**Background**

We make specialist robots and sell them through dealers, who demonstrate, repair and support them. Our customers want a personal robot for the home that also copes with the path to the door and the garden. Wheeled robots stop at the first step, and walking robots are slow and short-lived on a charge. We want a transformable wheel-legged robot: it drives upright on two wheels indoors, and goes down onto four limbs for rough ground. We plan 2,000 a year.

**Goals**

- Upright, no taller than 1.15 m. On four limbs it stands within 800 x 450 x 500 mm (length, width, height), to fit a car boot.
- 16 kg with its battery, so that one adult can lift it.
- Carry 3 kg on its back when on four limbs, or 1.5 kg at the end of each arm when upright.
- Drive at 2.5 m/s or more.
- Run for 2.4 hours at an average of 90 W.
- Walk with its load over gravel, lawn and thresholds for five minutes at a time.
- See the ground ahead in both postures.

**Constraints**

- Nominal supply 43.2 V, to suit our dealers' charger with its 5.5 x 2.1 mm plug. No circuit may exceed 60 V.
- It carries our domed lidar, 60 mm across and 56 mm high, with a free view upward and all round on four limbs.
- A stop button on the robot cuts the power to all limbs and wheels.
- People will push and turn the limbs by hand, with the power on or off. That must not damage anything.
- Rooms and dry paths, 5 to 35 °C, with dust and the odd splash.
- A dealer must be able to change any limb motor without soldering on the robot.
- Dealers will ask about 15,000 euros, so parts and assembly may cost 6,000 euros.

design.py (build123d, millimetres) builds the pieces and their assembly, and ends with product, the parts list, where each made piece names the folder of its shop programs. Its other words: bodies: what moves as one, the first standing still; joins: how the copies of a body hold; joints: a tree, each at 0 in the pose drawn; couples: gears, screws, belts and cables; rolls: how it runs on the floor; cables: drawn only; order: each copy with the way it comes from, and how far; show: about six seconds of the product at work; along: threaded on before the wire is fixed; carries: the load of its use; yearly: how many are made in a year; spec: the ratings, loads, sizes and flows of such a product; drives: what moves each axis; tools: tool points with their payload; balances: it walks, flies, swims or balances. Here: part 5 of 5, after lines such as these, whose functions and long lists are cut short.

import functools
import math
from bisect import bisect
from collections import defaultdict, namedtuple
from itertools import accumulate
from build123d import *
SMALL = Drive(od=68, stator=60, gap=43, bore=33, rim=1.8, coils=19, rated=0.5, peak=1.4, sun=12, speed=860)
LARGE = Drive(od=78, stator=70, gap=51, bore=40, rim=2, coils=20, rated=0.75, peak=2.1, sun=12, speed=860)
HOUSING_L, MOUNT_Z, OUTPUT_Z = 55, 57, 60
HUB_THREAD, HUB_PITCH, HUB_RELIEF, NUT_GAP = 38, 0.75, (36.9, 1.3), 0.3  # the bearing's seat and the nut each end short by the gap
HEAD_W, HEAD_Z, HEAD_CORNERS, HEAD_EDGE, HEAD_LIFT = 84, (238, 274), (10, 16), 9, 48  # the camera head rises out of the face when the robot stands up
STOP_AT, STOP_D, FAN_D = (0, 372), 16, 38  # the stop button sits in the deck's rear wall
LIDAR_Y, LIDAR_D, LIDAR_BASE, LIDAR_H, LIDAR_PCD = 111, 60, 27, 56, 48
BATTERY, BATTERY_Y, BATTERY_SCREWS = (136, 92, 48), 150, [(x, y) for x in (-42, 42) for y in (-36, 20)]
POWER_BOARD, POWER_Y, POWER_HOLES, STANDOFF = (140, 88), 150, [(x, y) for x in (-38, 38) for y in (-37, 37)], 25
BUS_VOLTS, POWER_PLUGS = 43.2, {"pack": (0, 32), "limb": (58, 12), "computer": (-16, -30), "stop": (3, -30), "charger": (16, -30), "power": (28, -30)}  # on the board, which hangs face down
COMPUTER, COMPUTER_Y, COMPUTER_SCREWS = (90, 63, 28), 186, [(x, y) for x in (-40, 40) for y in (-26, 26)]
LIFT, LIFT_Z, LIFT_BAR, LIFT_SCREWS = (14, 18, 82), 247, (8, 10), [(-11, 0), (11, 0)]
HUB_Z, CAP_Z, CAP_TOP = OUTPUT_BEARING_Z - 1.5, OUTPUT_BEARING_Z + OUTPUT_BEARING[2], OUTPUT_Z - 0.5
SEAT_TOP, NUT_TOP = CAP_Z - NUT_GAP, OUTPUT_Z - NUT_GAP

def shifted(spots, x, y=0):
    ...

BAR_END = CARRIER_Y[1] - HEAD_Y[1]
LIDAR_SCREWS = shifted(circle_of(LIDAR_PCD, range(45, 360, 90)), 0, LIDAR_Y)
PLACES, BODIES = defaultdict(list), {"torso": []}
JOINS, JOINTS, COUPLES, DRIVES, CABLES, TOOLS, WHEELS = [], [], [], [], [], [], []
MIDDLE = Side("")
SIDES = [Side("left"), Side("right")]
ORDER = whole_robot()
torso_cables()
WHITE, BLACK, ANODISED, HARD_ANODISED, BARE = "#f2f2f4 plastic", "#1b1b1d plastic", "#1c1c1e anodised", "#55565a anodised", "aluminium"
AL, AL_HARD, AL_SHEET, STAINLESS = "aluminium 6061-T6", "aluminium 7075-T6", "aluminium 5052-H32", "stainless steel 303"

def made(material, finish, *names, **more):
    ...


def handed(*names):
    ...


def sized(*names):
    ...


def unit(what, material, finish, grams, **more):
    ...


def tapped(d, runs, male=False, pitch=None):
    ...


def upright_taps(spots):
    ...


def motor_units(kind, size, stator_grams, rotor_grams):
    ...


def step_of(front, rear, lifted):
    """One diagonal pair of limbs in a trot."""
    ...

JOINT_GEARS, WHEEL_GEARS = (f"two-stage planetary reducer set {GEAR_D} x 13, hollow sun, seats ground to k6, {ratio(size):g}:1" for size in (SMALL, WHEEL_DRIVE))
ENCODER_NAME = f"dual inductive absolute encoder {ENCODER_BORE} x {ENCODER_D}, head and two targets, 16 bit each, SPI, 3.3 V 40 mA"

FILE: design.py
LEAD_PLUG = "keyed, latching plug 2+2, 60 V 20 A, 40 A peak, whose 3 mm crimp contacts click in and are released with a tool"
LIFT_NAME = f"miniature linear actuator with guided bar, self-locking screw, end stops, position sensor and built-in motor driver with servo pulse input, {HEAD_LIFT} stroke, 15 N, 12 V 0.3 A"
BUTTON_NAME = "press-in oblong push switch 52 x 20, momentary, normally open, 60 V 1 A"
OUTPUT_BEARING_NAME = "crossed roller bearing 40 x 51 x 5, 3.8 kN"
STANDARDS = {"Screw": "ISO4762", "Sunk screw": "ISO10642", "Button screw": "ISO7380", "Tapping screw": "TAPPING"}

product = {
    "name": "Transformable wheel-legged personal robot",
    "yearly": 2000,
    "pieces": {
        **made("PC-ABS", WHITE, "Back", "Belly", "Deck", "Port panel", "Thigh cap", "Wheel cap", "Forearm pocket", *handed("scoop", "arm inner cover", "arm outer cover", "thigh inner cover", "thigh outer cover", "shank inner cover", "shank outer cover")),
        **made("PC-ABS", BLACK, "Pelvis cover", "Deck lid", "Elbow guard", "Hip shroud", "Head", "Head base", "Face carrier", *handed("socket liner", "knee guard", "arm guard")),
        **made("PA6-GF30", WHITE, *handed("forearm inner half", "forearm outer half")),
        **made("PC", "#303033 plastic", "Visor"), **made("PC", "#101011 plastic", "Sensor window", "Chest visor"), **made("PC", "#ffffff plastic", *handed("eye")),
        **made("rubber NR", "black rubber", "Tyre", "Roller tread", *handed("knee pad")),
        **made(AL, ANODISED, *sized("housing", "rear cover"), "Shoulder housing", "Hip housing", "Wheel housing", "Front cap", "Shoulder sleeve", "Hip sleeve", "Front bulkhead", "Rear bulkhead", "Wheel rim", "Upper arm spar", "Thigh spar", "Shank rib", "Hinge cap", "Roller core"),
        **made(AL, BARE, *sized("end shield", "rotor hub"), "Cable tube", "Arm spacer", "Thigh spacer", "Arm cheek", "Thigh cheek"),
        **made(AL_HARD, ANODISED, "Forearm spar", "Shank spar", "Shoulder cap", "Elbow rear cover"),
        **made(AL_HARD, BARE, "Sprocket flange", "Roller axle", "Hip dog"),

        **made(AL_HARD, BARE, "Output hub", threads=tapped(HUB_THREAD, [((0, 0, OUTPUT_Z), (0, 0, SEAT_TOP + HUB_RELIEF[1]))], True, HUB_PITCH)),
        **made(STAINLESS, "stainless steel", "Clamp nut", threads=tapped(HUB_THREAD, [((0, 0, CAP_Z), (0, 0, NUT_TOP))], False, HUB_PITCH)),
        **made(AL_HARD, HARD_ANODISED, "Elbow sprocket", "Knee sprocket"),
        **made("stainless steel 304", "stainless steel", "Bearing shim"),
        **made(AL_SHEET, BARE, "Upper tray", "Lower tray", *handed("side plate")),
        **made("silicone", "#9aa3ad plastic", "Thermal pad"),
        **made("alloy steel 42CrMo4", "steel", "Elbow pin", "Knee pin", "Stub pin"),
        **made("FR4", "green", "Driver board", "Power board", "Eye board"),
        **motor_units("Small", SMALL, 138, 54), **motor_units("Large", LARGE, 192, 72),
        "Sun shaft": unit(JOINT_GEARS, "hardened steel", "ground steel", 14), "Ring gear": unit(JOINT_GEARS, "nitrided steel", "ground steel", 40), "Planet carrier": unit(JOINT_GEARS, "hardened steel", "steel", 52),
        "Wheel sun shaft": unit(WHEEL_GEARS, "hardened steel", "ground steel", 26), "Wheel ring gear": unit(WHEEL_GEARS, "nitrided steel", "ground steel", 40), "Wheel planet carrier": unit(WHEEL_GEARS, "hardened steel", "steel", 40),
        "Output outer ring": unit(OUTPUT_BEARING_NAME, "bearing steel", "ground steel", 15), "Output inner ring": unit(OUTPUT_BEARING_NAME, "bearing steel", "ground steel", 12),
        **{f"{place} {which} ring": {"bought": "BEARING 6801"} for place in ("Rotor", "Roller") for which in ("outer", "inner")},  # sealed, 2RS
        "Snap ring": unit("bore snap ring SB 21, 1.75 x 1, groove 21.6 x 1.1", "spring steel", "blackened steel", 0.8),
        "Grommet": unit("silicone sleeve 4.5 x 6.25 x 8", "silicone", "black rubber", 0.15),
        "Lip seal": unit("rotary shaft seal 40 x 47 x 4, NBR", "rubber NBR", "black rubber", 2),
        "Board grommet": unit("flanged TPU grommet 5.2 x 7.5 x 4", "TPU", "black rubber", 0.12), "Hub grommet": unit("flanged TPU grommet 5.2 x 8 x 7", "TPU", "black rubber", 0.3),
        "Cover grommet": unit("flanged TPU grommet 14 x 16 x 4.2", "TPU", "black rubber", 0.33), "Lead sleeve": unit("silicone sleeve 2.8 x 4.25 x 3.5", "silicone", "black rubber", 0.03),
        "Cord grip": unit("split strain relief bush for 4.5 mm cable in an 8 mm hole", "PA6", "black plastic", 0.3),
        "Limb plug": unit(f"self-adhesive in-line socket with one {LEAD_PLUG}", "nylon, gold-plated brass", "black plastic", 4),
        "Lead clip": unit("nylon P-clip for 4.5 mm cable, 8 wide, M3, black", "PA6", "black plastic", 0.4),
        "Tee": unit(f"self-adhesive tee with a 60 mm tail to an 8-way Pico-Lock plug, and two sockets, each with one {LEAD_PLUG}", "nylon, gold-plated brass", "black plastic", 7),
        "Pack plug": unit("XT60 plug with cap, 60 A", "nylon, gold-plated brass", "#e0b020 plastic", 5),
        "Encoder head": unit(ENCODER_NAME, "FR4, copper", "green", 2), "Rotor target": unit(ENCODER_NAME, "FR4, copper, aluminium", "copper", 2), "Output target": unit(ENCODER_NAME, "FR4, copper", "copper", 0.4),
        "Elbow chain": unit("roller chain ANSI 25H with M4 turnbuckle and lock nuts, 505 long, breaks at 5.9 kN", "hardened steel", "steel", 86),
        **{name: unit(f"roller chain ANSI 35 with M5 turnbuckle and lock nuts, 404 long, breaks at 11 kN ({name.lower()})", "hardened steel", "steel", 136) for name in handed("knee chain")},
        "Output dowel": {"bought": "ISO2338 4x8"}, "Short dowel": {"bought": "ISO2338 4x10"}, "Long dowel": {"bought": "ISO2338 4x28"}, "Stop dowel": {"bought": "ISO2338 4x35"}, "Sleeve key": {"bought": "ISO2338 6x8"},
        "Hinge bush": unit("flanged composite bush 12 x 14 x 6, flange 20", "mild steel strip with sintered bronze and PTFE lining", "tin-plated steel", 3.05),
        "Battery": unit("lithium-ion pack 12S1P 21700, 43.2 V 5 Ah 216 Wh, 40 A, with protection board, thermistor and XT60 socket", "cells in a PC-ABS V0 case", "#27408b plastic", 960, threads=upright_taps(BATTERY_SCREWS)),
        "Computer": unit("embedded computer 12 V 25 W with inertial sensor, two CAN ports, watchdog output, stop input, power-key input, power-off output, servo pulse output, thermistor input, audio and radio, heat sink and fan", "aluminium, FR4", "#3a3a3c paint", 175, threads=upright_taps(COMPUTER_SCREWS)),
        "Lidar": unit("hemispherical lidar 60 x 56, 12 V 8 W", "aluminium, polycarbonate", "#161618 plastic", 230, threads=upright_taps(shifted(LIDAR_SCREWS, 0, -LIDAR_Y))),
        "Depth camera": unit("stereo depth camera 42 x 15 x 10 with two inputs for colour cameras, 5 V 1.5 W", "aluminium, glass", "#202022 paint", 12),
        "Lens": unit("wide-angle camera module 15 x 6 with bezel, 3.3 V 0.3 W", "aluminium, glass", "#3c3c40 paint", 2),
        "Lift case": unit(LIFT_NAME, "nylon, steel, copper", "black plastic", 32, threads=tapped(3, [((x, y, 0), (x, y, -6.5)) for x, y in LIFT_SCREWS])),
        "Lift bar": unit(LIFT_NAME, "aluminium", ANODISED, 10, threads=tapped(3, [((0, 0, BAR_END), (0, 0, BAR_END - 8))])),
        "Speaker": unit("loudspeaker 28 x 5, 4 ohm, 2 W", "steel, paper", "black plastic", 6),
        "Microphone": unit("electret microphone 6 x 2.7", "aluminium", "aluminium", 0.3),
        "Power button": unit(BUTTON_NAME, "nylon", "black plastic", 4), "Power key": unit(BUTTON_NAME, "PC-ABS", WHITE, 2),
        "Main switch": unit("press-in slide switch 34 x 18, on-off, 60 V 1 A", "nylon, brass", "#9a9a9e plastic", 6),
        "Service socket": unit("press-in USB-C socket 16 x 15 with dust flap, 5 V", "nylon, brass", "#dcdce0 plastic", 2),
        "Stop button": unit("emergency stop switch 16 mm, IP65, mushroom 22, opens positively, turn to release, 30 V 1 A", "nylon", "#c0281e plastic", 10, threads=tapped(STOP_D, [((0, 0, 0), (0, 0, -12))], True, 1)),
        "Stop nut": unit("panel nut M16 x 1", "brass", "nickel", 1.8, threads=tapped(STOP_D, [((0, 0, 0), (0, 0, 2))], False, 1)),
        "Charging socket": unit("press-in DC socket 17 x 17 for a 5.5 x 2.1 plug, 60 V 3 A", "brass, nylon", "black plastic", 4),
        "Standoff": unit("hexagon standoff M3 x 25, female-female, 5.5 across flats, brass", "brass", "brass", 4.82, threads=tapped(3, [((0, 0, 0), (0, 0, 8)), ((0, 0, STANDOFF), (0, 0, STANDOFF - 8))])),
        "Clinch nut": {"bought": "CLINCH M3"},
        # Screws that go into metal have a patch of thread locker
        **{name: {"bought": f"{STANDARDS[name.rpartition(' ')[0]]} {name.rpartition(' ')[2]}", "finish": "blackened steel"} for name in PLACES if name.rpartition(" ")[0] in STANDARDS},
    },
    "bodies": BODIES, "joins": JOINS, "joints": JOINTS, "couples": COUPLES, "drives": DRIVES, "tools": TOOLS,
    "balances": True,  # upright, on its two wheels; without power it sinks to the floor
    # Rails: battery, 43.2 V, 40 A peak, to the power board by the board's 7 mm lead, whose XT60 is plugged into the pack's front from below, just before the belly goes on; pulled, it isolates the pack.
    #   On the board a 40 A fuse and a MOSFET switch feed four limb plugs, each with a 25 A blade fuse: at rated torque and full speed a leg takes 19 A and an arm 11 A. The computer shares out the pack's 40 A.
    #   Above 52.5 V a chopper burns the braking energy in two resistors, behind a 2.5 A slow fuse and a thermal fuse; the computer reads their temperature.
    # A converter ahead of the switch, behind a 3 A fuse, gives 12 V, 3.5 A to the computer, which feeds lidar and head lift (12 V), both depth cameras, eye board and service socket (5 V). It is off until the power button is pressed, and then holds itself on.
    #   The main switch lies in series with the button: slid off, it keeps the robot from starting in its box.
    #   A further press, or low charge, tells the computer to crouch and then to break that latch; a press of five seconds breaks it in any case.
    # The switch is closed only while the computer's 12 V run signal reaches it through a timer on the power board: a failed watchdog cuts the drives within a millisecond.
    #   The stop button opens a 12 V loop that computer and timer both read. The computer lets the robot down, and 3 s after the press the timer cuts the drives, whatever the computer does.
    #   On a radio stop the computer lets the robot down too, and then ends its run signal.
    # A limb's leads hold three 0.5 mm2 FEP cores to a pole and a CAN pair, in a PUR jacket made for torsion. They run from tee to tee: power board, roll drive, pitch drive, and in a leg the knee drive and the wheel's plug.
    #   Each tee's tail feeds its driver board; the last lead of a limb ends in the elbow's or the wheel's board plug. Nothing is spliced or soldered on the robot: a lead is threaded through the hollow drive
    #   with bare crimp contacts, which then click into their plug, and are released again to change a drive or its board. Cables are drawn as one strand
    # A lead is free to twist between the plugs at its ends: 250 degrees a metre at most in a roll drive, 255 in the hip's pitch drive. The arm's lead is gripped in the shoulder's output, and a heat-set coil takes the pitch, between two stops.
    #   The wheel's lead is clipped to thigh and shank, and a heat-set loop in the thigh pays out what the knee winds up.
    # Arms and legs each have one CAN line from limb end to limb end, with a terminator on the last driver boards.
    # Each driver board switches its motor's three phases and reads the encoder's two targets: rotor and output, both absolute. There are no brakes: when its supply or the computer's signal fails, transistors held on by a stored charge short a limb's motor.
    #   A link on the board turns that off in the wheels' drives. The charging socket reaches the pack through the power board.
    # Speakers and microphones hang on the computer, which carries its own fan. The head's two lenses are plugged into its depth camera, whose lead rides out with it.
    # The head's lift has its own driver and position loop, and follows the computer's servo pulse.
    "cables": CABLES,
    "order": ORDER,
    "rolls": {"along": [0, -1, 0], "wheels": WHEELS},
    "show": [
        {"light": True, "move": {"roll": 300, "head lift": HEAD_LIFT}, "seconds": 1.1},
        {"move": step_of("left", "right", 1), "seconds": 0.45},
        {"move": {**step_of("left", "right", 0), **step_of("right", "left", 1)}, "seconds": 0.55},
        {"move": {**step_of("right", "left", 0), "left elbow": -30}, "seconds": 0.45},
        {"move": {"left shoulder pitch": -125, "left shoulder roll": 32, "left elbow": 10}, "seconds": 0.8},
        {"move": {"left shoulder roll": -6, "left elbow": 70, "right hip pitch": 35, "right hip roll": -15, "right knee": 75}, "seconds": 0.8},
        {"move": {"left shoulder roll": 0, "left elbow": -30, "right hip pitch": 10, "right hip roll": 0, "right knee": 0}, "seconds": 0.7},
        {"move": {"left shoulder pitch": 0, "right hip pitch": 0}, "seconds": 0.6},
        {"move": {"left elbow": 0}, "seconds": 0.3},
        {"move": {"roll": 0, "head lift": 0}, "seconds": 0.8},
    ],
    "carries": [{"on": ["Deck lid-1"], "newtons": 30}],
    "spec": {"grams": 16000, "volts": BUS_VOLTS, "watts": 90, "run_hours": 2.4},
}
